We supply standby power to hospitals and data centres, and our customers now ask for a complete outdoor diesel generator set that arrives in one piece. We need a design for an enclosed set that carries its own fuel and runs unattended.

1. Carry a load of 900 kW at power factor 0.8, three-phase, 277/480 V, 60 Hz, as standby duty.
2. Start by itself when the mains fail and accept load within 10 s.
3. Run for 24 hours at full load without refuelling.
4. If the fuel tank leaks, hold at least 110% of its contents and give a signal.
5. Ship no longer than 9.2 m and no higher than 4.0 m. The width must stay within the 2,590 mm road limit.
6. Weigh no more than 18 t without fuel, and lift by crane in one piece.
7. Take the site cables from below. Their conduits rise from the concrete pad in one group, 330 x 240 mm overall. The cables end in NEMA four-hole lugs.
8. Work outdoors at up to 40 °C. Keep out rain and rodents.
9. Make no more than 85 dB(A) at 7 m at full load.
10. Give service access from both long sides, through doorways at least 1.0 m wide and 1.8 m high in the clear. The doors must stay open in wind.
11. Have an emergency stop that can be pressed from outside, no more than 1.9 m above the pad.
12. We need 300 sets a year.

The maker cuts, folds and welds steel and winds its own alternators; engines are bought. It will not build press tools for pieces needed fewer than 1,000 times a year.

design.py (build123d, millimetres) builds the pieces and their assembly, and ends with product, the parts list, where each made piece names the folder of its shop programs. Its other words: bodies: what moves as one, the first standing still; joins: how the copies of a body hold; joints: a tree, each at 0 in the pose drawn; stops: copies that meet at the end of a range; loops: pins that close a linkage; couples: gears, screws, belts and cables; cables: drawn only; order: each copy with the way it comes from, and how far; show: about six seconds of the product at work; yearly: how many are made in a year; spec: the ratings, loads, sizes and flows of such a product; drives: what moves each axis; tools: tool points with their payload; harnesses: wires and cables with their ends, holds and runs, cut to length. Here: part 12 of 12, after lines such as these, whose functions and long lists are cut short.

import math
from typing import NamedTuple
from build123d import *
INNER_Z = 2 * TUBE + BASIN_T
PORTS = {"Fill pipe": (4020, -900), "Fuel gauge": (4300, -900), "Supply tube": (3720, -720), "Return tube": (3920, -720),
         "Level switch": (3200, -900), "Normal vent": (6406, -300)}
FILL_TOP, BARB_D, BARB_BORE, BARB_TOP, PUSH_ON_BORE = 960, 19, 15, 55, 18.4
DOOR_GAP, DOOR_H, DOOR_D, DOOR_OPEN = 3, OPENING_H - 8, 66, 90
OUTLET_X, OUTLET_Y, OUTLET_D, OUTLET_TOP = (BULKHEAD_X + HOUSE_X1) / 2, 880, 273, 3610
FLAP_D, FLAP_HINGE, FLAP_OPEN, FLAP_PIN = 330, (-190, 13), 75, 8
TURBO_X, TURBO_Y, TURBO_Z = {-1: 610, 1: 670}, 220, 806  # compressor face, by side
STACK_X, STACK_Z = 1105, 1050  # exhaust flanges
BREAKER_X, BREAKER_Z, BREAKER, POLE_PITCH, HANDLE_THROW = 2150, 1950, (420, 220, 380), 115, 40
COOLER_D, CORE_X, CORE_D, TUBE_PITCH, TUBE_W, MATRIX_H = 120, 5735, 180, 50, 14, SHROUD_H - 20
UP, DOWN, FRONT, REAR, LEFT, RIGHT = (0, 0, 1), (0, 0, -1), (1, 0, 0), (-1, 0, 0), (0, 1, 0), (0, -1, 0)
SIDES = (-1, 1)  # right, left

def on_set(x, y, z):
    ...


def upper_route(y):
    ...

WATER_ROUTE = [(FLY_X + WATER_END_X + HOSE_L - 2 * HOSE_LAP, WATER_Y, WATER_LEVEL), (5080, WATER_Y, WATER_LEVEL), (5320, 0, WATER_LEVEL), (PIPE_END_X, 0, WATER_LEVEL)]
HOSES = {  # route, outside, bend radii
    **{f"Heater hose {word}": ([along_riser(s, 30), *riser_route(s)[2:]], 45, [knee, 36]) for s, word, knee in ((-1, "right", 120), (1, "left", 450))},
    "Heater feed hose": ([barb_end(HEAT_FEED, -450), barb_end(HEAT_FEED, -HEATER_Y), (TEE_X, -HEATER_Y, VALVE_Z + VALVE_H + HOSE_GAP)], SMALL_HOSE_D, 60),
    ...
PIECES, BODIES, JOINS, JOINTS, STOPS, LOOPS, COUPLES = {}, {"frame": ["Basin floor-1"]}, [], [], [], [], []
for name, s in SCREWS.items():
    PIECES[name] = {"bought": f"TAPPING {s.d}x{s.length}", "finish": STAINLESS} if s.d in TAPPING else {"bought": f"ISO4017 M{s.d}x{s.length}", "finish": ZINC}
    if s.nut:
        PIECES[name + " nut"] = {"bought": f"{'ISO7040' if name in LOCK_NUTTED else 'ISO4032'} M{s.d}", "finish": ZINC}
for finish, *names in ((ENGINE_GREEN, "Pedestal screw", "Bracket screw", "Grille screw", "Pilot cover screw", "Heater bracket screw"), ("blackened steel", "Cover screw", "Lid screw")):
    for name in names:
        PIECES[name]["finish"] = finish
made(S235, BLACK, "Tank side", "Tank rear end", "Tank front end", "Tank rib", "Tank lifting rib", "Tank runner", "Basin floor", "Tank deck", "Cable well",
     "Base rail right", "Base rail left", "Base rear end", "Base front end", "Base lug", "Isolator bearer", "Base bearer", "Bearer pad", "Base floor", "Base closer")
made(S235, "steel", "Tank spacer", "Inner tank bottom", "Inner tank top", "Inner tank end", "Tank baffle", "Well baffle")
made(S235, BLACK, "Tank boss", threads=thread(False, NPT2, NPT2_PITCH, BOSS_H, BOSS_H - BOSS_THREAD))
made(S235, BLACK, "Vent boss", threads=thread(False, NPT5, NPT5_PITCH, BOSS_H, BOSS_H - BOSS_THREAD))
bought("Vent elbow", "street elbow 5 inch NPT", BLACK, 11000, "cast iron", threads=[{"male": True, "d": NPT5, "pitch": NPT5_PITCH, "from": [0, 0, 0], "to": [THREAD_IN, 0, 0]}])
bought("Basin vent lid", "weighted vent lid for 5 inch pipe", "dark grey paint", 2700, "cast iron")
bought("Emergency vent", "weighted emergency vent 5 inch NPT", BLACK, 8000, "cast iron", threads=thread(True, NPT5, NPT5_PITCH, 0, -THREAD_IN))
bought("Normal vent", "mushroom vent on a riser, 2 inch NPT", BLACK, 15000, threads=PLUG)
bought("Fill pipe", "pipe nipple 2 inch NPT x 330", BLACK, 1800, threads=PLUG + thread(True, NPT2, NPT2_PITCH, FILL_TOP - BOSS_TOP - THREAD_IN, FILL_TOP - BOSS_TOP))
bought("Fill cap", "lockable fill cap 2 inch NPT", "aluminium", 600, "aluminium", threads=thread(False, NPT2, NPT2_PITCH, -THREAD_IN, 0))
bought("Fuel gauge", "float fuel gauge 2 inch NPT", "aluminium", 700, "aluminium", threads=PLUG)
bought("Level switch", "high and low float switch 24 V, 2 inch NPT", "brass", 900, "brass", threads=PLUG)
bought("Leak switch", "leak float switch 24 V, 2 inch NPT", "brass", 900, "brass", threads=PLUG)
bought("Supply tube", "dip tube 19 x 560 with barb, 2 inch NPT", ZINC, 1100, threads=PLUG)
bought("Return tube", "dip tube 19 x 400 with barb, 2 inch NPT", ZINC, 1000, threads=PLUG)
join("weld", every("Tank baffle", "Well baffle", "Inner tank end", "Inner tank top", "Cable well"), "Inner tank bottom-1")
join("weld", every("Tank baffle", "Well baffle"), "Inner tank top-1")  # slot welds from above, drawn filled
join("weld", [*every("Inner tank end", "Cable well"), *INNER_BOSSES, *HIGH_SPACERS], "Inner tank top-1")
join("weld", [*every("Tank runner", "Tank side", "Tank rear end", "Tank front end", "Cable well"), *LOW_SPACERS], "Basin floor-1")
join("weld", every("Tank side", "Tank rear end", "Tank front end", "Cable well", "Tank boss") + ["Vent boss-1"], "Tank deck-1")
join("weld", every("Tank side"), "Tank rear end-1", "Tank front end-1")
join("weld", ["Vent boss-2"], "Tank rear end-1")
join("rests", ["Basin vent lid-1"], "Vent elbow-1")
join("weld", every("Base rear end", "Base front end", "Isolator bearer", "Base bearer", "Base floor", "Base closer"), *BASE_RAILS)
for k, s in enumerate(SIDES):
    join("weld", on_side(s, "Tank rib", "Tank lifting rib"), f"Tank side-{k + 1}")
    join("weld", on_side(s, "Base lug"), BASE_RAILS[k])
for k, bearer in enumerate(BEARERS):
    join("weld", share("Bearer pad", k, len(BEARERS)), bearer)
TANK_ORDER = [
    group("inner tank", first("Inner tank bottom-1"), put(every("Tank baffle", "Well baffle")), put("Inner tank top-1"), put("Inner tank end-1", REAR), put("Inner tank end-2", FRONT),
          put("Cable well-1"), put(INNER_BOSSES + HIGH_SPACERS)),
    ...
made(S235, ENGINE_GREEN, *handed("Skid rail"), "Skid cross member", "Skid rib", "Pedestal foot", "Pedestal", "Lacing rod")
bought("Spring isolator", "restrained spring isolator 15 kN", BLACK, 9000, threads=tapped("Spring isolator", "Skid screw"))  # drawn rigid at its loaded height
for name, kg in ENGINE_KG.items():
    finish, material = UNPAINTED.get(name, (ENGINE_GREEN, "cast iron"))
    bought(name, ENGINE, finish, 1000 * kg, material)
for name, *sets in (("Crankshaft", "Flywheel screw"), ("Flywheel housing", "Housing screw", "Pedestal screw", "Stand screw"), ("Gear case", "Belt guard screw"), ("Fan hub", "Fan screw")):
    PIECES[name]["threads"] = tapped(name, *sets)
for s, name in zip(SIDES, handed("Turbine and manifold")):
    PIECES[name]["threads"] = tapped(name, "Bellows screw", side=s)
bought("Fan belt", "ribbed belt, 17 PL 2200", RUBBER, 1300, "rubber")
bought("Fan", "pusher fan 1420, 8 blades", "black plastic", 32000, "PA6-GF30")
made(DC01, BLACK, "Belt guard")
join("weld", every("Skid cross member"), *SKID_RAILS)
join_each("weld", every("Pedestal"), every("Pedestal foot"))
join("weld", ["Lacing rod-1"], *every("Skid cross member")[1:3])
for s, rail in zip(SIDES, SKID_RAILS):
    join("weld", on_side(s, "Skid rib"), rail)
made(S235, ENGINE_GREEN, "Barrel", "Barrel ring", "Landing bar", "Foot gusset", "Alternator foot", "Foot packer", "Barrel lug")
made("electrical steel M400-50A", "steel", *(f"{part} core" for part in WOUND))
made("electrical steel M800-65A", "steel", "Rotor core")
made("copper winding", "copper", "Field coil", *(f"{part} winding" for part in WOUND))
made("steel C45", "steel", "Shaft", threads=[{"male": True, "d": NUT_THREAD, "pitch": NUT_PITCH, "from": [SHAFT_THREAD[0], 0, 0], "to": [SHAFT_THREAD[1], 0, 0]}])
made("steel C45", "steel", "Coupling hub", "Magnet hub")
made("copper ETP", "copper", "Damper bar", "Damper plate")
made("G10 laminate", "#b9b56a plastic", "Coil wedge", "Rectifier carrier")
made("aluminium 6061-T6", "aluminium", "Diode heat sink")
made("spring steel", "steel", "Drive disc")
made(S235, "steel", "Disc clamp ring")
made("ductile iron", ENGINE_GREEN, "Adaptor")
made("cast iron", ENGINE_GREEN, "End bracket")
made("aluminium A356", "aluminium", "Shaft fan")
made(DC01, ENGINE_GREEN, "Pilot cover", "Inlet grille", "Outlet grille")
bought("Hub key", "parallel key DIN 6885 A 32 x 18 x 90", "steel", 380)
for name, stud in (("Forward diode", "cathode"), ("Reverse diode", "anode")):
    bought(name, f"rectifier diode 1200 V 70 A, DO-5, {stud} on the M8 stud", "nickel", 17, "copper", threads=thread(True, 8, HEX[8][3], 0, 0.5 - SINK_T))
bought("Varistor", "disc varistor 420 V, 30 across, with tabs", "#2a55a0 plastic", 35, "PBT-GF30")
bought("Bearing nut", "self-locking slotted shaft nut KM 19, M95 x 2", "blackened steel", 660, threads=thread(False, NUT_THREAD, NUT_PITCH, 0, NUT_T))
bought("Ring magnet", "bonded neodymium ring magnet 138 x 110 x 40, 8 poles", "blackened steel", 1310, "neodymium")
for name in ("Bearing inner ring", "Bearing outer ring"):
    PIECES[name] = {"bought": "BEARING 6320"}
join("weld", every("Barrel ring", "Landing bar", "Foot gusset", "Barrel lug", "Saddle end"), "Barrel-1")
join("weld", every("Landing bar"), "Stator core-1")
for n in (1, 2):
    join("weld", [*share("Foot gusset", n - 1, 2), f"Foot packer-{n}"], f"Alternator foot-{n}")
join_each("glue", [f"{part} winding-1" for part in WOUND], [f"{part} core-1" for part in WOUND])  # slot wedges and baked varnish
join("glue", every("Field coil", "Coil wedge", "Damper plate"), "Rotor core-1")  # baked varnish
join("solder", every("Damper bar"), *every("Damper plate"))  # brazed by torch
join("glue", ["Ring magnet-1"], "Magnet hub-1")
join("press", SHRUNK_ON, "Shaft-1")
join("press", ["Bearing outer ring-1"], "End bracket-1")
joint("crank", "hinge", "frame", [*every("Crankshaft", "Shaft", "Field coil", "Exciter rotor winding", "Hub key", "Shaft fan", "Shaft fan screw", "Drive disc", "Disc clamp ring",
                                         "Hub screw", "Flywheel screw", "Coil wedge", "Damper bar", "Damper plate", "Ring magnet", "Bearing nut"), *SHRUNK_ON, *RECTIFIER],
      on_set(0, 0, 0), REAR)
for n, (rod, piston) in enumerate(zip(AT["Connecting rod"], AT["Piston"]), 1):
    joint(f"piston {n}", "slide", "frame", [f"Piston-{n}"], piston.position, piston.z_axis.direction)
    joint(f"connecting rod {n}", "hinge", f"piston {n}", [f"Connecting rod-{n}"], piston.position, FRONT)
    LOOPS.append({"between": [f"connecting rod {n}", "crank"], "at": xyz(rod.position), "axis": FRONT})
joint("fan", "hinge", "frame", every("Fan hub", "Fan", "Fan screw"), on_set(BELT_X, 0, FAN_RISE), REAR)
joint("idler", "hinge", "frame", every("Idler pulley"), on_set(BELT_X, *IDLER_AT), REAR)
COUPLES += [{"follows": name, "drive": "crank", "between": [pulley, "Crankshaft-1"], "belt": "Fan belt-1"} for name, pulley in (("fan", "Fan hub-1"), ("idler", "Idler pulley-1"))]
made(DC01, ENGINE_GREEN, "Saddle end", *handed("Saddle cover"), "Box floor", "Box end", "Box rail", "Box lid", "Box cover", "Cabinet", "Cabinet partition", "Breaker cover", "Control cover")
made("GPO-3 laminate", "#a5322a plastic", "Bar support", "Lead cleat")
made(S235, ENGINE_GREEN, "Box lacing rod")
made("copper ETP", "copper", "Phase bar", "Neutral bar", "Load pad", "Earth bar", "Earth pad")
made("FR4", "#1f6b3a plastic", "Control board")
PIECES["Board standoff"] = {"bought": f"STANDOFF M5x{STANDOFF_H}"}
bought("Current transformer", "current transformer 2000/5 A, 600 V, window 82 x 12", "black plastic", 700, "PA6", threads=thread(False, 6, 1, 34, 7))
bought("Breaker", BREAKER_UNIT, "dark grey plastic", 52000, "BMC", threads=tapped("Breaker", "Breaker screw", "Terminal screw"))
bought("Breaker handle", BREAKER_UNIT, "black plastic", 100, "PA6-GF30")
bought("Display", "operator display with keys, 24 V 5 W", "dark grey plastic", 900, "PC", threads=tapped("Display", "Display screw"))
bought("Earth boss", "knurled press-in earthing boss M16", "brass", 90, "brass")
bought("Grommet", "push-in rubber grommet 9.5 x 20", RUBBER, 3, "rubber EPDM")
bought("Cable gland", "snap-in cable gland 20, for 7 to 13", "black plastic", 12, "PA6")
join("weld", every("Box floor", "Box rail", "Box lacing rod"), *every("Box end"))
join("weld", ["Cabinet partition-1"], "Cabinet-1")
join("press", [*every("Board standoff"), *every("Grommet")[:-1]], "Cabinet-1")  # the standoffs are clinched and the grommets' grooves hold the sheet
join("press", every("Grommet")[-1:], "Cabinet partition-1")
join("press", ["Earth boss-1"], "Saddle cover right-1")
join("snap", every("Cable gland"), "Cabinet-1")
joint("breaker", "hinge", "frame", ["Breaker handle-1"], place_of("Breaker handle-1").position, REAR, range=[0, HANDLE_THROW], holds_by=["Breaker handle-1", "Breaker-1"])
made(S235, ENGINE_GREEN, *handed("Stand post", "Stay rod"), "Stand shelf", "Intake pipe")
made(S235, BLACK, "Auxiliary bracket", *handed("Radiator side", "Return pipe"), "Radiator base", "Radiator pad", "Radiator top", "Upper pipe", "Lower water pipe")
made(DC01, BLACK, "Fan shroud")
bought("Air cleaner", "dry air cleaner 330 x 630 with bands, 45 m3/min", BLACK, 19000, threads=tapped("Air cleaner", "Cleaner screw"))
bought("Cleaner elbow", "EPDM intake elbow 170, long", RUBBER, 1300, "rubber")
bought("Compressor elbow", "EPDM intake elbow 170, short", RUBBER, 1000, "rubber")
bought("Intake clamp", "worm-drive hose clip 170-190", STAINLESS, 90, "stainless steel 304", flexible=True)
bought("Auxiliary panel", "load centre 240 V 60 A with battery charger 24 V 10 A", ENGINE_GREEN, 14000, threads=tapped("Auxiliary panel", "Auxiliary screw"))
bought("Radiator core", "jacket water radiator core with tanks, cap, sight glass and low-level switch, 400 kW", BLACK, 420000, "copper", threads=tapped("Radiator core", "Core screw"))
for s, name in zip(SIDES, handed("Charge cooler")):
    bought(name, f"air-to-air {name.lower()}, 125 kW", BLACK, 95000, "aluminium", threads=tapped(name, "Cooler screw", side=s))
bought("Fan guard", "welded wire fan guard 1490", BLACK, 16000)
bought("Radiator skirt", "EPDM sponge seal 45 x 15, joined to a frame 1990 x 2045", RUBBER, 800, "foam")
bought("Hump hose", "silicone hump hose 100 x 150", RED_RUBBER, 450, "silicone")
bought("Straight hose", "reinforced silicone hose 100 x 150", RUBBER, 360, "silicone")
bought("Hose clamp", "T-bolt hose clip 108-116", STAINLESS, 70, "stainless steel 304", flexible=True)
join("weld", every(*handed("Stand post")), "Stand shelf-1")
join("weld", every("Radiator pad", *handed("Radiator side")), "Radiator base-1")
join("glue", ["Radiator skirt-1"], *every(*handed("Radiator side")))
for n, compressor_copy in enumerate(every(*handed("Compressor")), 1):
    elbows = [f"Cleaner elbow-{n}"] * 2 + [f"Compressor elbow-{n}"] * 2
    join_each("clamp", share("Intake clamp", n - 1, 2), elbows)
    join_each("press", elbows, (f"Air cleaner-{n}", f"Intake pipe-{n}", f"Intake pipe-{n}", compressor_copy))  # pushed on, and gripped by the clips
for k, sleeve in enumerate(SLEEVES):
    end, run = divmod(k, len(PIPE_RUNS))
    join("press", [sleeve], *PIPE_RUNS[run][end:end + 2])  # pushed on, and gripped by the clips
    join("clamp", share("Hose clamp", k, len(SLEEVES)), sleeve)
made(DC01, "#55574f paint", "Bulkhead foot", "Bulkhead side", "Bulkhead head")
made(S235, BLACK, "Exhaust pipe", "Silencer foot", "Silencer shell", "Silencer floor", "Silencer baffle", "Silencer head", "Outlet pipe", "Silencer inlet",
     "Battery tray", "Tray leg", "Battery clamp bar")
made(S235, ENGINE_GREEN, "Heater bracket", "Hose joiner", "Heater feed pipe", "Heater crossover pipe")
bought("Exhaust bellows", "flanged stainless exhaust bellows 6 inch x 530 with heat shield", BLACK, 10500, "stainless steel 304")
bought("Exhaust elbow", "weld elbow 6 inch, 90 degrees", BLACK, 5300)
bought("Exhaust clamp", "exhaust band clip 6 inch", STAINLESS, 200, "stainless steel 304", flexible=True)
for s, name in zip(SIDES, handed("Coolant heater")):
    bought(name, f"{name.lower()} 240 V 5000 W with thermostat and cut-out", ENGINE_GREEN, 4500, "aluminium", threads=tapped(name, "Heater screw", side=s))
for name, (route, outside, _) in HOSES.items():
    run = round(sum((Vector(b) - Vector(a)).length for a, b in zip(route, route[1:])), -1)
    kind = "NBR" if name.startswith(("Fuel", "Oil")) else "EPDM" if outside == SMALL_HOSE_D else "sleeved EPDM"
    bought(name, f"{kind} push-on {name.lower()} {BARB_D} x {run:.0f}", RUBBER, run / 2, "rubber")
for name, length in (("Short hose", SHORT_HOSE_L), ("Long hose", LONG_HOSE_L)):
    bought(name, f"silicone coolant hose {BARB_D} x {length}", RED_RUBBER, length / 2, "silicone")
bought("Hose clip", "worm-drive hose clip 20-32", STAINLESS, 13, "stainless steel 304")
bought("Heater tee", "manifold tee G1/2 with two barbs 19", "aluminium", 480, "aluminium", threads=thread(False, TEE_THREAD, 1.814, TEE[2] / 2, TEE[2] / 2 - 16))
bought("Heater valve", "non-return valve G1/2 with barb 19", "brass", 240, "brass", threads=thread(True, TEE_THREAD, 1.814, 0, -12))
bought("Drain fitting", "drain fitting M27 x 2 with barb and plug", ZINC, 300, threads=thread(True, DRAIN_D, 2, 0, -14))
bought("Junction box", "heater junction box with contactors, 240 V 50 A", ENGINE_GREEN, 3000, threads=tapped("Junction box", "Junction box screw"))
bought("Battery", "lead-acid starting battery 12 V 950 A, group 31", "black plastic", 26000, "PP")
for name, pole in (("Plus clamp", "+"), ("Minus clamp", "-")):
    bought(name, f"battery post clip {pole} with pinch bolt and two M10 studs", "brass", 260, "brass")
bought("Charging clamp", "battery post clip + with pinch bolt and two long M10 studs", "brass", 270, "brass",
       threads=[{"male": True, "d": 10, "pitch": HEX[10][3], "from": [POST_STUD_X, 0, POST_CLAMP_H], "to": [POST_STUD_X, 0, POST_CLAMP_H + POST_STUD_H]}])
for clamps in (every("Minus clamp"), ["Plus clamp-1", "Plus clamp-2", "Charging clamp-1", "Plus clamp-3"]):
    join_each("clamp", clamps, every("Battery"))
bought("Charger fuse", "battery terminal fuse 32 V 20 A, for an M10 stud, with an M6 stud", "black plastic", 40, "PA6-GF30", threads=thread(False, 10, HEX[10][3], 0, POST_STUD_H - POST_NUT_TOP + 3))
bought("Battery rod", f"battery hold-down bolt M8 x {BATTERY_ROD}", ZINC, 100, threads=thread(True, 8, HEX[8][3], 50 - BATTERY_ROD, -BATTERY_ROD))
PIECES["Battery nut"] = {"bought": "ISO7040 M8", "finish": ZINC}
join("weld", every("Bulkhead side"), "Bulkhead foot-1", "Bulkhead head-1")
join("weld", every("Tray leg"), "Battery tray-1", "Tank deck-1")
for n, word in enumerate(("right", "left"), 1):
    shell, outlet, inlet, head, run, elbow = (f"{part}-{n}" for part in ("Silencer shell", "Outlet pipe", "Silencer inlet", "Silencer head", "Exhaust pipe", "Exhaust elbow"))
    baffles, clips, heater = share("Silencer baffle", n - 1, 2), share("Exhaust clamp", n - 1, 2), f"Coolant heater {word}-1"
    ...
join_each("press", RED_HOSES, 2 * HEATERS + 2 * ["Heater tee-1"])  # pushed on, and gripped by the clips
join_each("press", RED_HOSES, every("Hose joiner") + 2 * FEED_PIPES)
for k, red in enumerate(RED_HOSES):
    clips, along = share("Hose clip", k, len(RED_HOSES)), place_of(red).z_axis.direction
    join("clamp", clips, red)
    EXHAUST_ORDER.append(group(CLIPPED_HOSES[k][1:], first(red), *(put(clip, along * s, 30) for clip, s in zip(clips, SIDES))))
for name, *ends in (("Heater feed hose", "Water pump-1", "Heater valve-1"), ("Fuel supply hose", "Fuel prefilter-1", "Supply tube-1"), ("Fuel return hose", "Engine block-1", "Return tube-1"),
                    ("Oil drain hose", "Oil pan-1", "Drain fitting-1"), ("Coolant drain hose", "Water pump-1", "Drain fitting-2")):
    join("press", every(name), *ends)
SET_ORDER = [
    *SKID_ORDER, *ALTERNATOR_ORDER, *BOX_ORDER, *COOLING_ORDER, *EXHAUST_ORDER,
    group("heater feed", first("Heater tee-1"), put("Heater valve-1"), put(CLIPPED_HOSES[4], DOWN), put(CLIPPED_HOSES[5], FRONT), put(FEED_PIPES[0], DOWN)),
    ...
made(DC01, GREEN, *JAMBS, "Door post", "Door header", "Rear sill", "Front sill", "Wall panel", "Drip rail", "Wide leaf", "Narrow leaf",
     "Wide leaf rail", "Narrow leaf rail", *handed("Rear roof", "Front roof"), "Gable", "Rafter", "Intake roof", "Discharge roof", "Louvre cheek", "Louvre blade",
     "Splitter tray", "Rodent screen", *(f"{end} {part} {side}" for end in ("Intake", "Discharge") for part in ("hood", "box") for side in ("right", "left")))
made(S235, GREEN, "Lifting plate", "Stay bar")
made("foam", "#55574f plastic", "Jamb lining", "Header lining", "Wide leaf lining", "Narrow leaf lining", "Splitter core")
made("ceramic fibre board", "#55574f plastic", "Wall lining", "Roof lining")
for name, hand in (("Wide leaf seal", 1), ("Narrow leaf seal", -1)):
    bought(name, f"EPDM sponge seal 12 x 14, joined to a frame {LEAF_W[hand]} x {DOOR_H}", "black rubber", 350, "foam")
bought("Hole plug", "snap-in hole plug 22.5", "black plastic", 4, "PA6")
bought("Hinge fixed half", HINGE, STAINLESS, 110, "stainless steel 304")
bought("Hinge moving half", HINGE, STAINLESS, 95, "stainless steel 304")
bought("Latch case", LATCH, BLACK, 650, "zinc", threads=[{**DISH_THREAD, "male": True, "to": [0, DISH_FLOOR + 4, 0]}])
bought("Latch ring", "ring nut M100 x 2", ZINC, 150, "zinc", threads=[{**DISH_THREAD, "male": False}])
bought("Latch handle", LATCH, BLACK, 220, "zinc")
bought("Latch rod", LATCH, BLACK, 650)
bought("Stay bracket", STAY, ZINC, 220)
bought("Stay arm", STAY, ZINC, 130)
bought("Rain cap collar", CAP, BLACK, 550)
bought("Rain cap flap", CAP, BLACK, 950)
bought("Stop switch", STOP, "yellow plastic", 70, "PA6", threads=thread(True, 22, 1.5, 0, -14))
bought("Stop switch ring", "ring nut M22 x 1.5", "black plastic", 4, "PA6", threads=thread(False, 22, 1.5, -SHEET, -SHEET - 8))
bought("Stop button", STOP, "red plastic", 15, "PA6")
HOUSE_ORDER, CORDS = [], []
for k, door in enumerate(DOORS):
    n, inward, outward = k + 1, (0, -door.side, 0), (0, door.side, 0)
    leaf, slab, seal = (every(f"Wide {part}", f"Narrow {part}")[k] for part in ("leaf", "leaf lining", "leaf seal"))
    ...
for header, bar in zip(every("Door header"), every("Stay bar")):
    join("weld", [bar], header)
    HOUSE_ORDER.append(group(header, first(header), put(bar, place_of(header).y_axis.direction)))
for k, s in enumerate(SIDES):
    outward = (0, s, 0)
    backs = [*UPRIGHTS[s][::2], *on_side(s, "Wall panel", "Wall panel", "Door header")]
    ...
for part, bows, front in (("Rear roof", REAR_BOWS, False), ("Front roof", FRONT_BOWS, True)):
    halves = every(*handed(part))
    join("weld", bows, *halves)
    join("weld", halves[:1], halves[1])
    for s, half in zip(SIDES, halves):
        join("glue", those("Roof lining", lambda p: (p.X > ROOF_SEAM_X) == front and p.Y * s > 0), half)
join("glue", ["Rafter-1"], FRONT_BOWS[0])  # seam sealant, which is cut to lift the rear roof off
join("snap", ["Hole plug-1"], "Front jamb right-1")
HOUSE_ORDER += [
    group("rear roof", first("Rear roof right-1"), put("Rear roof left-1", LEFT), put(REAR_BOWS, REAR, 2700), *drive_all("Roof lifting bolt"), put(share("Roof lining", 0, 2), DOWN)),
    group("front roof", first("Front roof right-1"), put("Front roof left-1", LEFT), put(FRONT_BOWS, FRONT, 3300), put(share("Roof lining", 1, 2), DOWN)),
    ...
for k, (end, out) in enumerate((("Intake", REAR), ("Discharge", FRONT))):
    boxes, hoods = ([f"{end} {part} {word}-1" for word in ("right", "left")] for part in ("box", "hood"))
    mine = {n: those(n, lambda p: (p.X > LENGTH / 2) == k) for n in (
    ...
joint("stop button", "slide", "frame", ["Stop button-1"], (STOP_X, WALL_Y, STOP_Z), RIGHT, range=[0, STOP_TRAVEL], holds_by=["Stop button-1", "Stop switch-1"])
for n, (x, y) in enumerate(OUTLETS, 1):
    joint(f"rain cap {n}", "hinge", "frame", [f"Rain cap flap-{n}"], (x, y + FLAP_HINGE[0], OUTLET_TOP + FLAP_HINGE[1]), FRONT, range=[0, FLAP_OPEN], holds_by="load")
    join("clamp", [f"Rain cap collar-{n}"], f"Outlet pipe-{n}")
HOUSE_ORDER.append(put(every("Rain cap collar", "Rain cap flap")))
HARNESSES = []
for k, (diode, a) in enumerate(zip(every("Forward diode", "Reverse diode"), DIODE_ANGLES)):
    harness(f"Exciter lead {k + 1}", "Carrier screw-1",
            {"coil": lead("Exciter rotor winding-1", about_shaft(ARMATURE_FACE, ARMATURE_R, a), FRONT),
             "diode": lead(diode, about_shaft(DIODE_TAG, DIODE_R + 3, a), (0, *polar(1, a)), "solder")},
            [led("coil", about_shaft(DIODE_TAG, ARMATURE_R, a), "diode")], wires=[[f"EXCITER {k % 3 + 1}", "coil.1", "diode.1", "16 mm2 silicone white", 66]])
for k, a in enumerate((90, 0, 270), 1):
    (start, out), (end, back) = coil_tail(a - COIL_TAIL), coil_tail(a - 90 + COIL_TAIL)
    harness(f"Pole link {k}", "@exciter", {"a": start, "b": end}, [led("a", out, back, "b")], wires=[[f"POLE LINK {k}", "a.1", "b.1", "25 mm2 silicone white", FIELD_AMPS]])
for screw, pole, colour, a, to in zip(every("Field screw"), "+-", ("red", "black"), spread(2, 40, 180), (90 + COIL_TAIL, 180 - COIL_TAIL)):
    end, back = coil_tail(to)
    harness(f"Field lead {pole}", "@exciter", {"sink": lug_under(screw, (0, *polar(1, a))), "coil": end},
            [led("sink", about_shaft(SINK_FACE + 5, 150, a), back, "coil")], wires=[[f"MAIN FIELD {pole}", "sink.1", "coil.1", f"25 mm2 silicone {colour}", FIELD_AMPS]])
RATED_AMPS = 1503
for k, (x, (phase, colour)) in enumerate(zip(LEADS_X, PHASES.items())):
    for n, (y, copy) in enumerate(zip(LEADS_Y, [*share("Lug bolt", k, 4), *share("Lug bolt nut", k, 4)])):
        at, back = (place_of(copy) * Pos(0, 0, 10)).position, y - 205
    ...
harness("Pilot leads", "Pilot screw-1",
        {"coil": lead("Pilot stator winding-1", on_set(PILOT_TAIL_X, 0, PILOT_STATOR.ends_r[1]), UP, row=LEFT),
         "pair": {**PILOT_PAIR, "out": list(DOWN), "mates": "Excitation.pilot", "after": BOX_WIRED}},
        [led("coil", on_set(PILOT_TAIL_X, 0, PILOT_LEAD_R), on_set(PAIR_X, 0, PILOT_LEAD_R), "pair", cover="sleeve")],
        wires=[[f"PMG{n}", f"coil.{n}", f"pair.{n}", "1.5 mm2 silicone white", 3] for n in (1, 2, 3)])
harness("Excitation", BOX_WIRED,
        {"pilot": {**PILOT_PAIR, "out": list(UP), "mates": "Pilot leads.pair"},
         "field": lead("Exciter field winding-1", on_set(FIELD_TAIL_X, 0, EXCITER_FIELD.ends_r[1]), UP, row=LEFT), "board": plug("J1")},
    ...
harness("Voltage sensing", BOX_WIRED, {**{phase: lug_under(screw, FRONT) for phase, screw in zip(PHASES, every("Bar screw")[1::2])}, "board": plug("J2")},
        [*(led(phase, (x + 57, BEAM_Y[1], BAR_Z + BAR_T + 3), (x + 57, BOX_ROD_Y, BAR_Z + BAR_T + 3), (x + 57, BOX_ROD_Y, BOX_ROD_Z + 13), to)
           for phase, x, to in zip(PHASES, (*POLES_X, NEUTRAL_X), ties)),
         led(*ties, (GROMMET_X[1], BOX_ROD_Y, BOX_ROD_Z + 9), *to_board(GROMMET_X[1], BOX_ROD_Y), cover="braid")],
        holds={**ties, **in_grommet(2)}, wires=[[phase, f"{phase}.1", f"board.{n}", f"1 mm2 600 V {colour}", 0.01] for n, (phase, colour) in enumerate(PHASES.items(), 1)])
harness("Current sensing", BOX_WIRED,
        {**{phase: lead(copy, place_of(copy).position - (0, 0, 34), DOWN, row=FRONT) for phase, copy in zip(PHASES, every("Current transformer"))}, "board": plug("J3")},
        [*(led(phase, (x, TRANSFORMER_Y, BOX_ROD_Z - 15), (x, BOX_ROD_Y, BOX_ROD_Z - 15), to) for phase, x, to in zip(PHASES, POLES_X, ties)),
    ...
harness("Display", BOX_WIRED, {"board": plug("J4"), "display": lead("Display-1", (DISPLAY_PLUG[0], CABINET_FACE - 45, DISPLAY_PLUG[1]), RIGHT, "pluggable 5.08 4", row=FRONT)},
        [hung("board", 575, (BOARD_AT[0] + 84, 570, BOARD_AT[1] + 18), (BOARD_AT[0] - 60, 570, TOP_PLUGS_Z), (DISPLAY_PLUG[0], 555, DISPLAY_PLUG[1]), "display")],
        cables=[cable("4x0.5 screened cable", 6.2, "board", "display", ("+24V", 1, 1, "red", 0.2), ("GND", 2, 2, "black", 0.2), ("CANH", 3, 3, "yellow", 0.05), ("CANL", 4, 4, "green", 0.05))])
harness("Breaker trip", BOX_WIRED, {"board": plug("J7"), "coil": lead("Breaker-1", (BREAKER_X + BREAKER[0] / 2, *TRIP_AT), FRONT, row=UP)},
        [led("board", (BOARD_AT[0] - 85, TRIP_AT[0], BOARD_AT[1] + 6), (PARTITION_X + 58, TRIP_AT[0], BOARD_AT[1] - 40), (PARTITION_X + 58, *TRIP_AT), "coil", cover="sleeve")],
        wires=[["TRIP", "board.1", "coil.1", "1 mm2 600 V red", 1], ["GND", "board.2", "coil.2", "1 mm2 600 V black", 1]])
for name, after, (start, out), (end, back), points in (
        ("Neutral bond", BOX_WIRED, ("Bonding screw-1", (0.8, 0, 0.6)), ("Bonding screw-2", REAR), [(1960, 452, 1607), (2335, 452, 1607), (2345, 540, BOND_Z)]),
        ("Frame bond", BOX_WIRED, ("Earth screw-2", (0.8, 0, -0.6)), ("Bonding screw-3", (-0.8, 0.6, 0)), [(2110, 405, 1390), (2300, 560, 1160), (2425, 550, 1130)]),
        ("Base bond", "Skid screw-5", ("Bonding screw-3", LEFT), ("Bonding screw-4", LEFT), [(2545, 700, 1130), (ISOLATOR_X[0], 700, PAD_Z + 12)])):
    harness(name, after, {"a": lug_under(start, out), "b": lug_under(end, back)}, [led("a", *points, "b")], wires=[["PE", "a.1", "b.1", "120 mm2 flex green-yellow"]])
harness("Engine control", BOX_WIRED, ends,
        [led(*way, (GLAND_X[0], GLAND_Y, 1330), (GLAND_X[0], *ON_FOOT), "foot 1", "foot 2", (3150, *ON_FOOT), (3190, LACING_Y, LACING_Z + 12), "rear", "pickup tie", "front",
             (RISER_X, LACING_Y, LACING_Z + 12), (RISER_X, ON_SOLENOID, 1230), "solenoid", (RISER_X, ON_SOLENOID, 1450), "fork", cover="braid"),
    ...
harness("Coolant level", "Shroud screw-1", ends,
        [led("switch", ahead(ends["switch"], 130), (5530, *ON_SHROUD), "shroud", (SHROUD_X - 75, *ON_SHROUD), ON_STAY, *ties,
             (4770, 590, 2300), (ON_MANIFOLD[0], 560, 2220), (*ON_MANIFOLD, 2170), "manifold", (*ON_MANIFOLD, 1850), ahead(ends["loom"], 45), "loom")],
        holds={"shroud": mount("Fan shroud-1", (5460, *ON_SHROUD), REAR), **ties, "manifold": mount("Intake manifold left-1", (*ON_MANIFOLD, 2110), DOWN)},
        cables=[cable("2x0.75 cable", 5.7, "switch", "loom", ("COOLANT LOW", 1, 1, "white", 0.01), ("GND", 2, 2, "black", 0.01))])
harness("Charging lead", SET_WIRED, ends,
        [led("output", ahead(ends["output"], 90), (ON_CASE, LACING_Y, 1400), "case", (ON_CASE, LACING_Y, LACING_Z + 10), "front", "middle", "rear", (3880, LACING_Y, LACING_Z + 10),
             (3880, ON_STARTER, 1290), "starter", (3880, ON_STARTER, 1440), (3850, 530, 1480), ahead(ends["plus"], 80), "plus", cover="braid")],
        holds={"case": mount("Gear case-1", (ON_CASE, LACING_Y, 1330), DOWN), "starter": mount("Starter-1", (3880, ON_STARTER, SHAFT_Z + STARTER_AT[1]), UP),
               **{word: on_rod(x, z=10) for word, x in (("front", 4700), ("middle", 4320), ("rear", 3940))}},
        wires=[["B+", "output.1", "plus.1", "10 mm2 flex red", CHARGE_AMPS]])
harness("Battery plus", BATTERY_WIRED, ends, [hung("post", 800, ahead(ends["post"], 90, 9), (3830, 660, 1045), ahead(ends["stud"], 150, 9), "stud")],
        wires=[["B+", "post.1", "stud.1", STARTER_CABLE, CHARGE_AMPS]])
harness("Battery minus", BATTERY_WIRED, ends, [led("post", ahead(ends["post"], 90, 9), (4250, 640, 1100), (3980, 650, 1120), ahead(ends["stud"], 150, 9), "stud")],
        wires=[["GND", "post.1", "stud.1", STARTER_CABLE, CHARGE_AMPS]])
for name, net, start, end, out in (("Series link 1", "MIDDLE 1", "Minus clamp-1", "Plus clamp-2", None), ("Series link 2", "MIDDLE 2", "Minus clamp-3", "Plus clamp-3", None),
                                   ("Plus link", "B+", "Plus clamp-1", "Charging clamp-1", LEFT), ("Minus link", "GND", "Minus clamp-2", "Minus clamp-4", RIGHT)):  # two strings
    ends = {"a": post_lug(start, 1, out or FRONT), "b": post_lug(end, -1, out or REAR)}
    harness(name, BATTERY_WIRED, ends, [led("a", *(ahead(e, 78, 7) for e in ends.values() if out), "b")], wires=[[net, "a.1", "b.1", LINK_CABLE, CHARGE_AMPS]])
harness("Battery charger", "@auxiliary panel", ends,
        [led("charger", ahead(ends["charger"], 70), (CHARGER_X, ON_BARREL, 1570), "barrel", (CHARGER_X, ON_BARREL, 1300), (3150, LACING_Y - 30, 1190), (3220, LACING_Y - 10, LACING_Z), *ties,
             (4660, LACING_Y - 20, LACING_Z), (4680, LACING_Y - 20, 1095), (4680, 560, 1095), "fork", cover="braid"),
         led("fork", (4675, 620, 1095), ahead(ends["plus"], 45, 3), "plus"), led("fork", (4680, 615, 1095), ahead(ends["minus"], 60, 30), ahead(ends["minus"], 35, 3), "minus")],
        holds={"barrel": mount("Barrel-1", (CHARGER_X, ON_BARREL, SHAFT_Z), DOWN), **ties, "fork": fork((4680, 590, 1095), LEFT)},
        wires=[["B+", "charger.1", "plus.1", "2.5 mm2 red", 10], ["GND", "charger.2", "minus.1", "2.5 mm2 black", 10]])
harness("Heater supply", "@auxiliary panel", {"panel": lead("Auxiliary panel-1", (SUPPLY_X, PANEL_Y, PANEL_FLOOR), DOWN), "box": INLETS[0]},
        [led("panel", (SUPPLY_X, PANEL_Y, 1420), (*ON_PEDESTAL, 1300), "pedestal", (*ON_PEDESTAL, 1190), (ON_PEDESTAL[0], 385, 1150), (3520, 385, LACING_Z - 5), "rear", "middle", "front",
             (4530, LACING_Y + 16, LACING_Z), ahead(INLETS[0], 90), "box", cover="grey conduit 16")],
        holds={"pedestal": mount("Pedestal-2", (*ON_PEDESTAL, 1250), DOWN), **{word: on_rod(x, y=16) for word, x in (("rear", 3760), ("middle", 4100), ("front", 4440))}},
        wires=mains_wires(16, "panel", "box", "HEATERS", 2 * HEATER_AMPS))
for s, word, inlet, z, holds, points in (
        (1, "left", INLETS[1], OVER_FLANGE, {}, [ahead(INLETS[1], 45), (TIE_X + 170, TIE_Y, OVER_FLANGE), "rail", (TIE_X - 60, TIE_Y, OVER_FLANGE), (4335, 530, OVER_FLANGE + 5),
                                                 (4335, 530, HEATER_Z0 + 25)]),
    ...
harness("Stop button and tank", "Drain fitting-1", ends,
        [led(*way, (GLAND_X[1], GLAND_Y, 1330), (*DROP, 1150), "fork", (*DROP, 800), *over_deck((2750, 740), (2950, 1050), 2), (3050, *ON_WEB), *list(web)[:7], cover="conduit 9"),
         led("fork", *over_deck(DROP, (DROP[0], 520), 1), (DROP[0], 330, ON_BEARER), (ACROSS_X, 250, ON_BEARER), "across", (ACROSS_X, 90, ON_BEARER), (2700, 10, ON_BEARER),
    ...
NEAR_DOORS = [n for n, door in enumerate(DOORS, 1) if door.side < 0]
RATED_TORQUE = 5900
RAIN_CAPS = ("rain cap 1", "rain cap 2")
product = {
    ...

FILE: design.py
    "pieces": PIECES,
    "bodies": BODIES,
    "joins": JOINS,
    "joints": JOINTS,
    "stops": STOPS,
    "loops": LOOPS,
    "couples": COUPLES,
    "drives": [{"joint": "crank", "by": ["Engine block-1", "Crankshaft-1"], "rated": RATED_TORQUE, "peak": 6500, "speed": 10800, "brake": False}],  # 1112 kW at 1800 rpm
    "tools": [],
    # Supplies and what they feed:
    # - 480 V, 1503 A from the stator winding: 4 x 150 mm2 to each phase bar and the neutral bar, breaker 1600 A, load pads, site cables through the well.
    # - 200 V, 3 A from the pilot stator to the regulator on the control board, and 165 V, 4 A from there to the exciter field.
    # - 100 V, 115 A from the exciter rotor through the rotating rectifier to the four field coils in series.
    # - 24 V from the batteries to the starter, and from its stud through the engine loom's 10 A fuse to the control board. The charging alternator gives 35 A.
    # - 24 V from the control board's 7.5 A fuse: display, breaker trip, and through the stop switch the starter relay and both governors.
    # - Signals: speed pickup, fuel level and leak switches to the control board; oil, coolant and coolant level sensors through the engine's loom.
    # - 240 V, 60 A from the site to the auxiliary panel: its charger (24 V, 10 A, with a 20 A fuse on the battery), and the junction box with a contactor for each coolant heater.
    "harnesses": HARNESSES,
    "cables": CORDS,
    "order": TANK_ORDER + SET_ORDER + HOUSE_ORDER,
    "show": [
        {"move": {f"latch {n}": 90 for n in NEAR_DOORS}, "seconds": 0.5},
        {"move": {f"door {n}": DOOR_OPEN for n in NEAR_DOORS[:2]}, "seconds": 1},
        {"move": {**{f"door {n}": DOOR_OPEN for n in NEAR_DOORS[2:]}, "breaker": HANDLE_THROW}, "seconds": 1},
        {"move": {"crank": 360, **dict.fromkeys(RAIN_CAPS, FLAP_OPEN / 2)}, "seconds": 1},
        {"move": {"crank": 720, "breaker": 0, **dict.fromkeys(RAIN_CAPS, FLAP_OPEN)}, "seconds": 0.5, "steady": True},
        {"move": {"crank": 2520}, "seconds": 2.5, "steady": True},
    ],
    "spec": {
        "size": [8306, 2565, 3632],
        "grams": 16_420_000,  # as shipped: with oil and coolant, without fuel
        "volts": 480, "amps": RATED_AMPS, "hz": 60, "ka": 12, "watts_lost": 48000, "cooling": "IC01", "ip": "IP23",  # losses, cooling and protection are the alternator's
        "flows": [{"of": "diesel", "bar": 0.3, "in": [*PORTS["Supply tube"], INNER_Z + 45], "out": list(HOSES["Fuel supply hose"][0][0]), "bore": BARB_BORE},
                  {"of": "water", "bar": 1, "in": list(upper_route(0)[0]), "out": list(WATER_ROUTE[0]), "bore": TUBE_W - 6},
                  *({"of": "exhaust gas", "bar": 0.1, "in": list(on_set(STACK_X, s * TURBO_Y, STACK_Z + 10)), "out": [OUTLET_X, s * OUTLET_Y, OUTLET_TOP - 10],
                     "open": {cap: FLAP_OPEN}, "bore": 70} for s, cap in zip(SIDES, RAIN_CAPS))],
        "mates": [["Flywheel housing-1", "SAE housing 0"], ["Adaptor-1", "SAE adaptor 0"], ["Crankshaft-1", "SAE flywheel 18"], ["Drive disc-4", "SAE disc 18"],
                  ["Load pad-1", "NEMA pad 4"], ["Neutral bar-1", "NEMA pad 4"], ["Earth pad-1", "NEMA pad 4"], ["Phase bar-1", "bar end 80"], ["Current transformer-1", "CT window 80"],
                  ["Battery-1", "battery post +"], ["Battery-1", "battery post -"], ["Front jamb left-1", "22 mm hole"], ["Stop switch-1", "22 mm device"]],
        "swap": {"pull": LEFT, "grip": "Breaker-1", "release": "screws", "live": False, "tools": True},  # it is first lowered 80 from behind the phase bars
    },
}
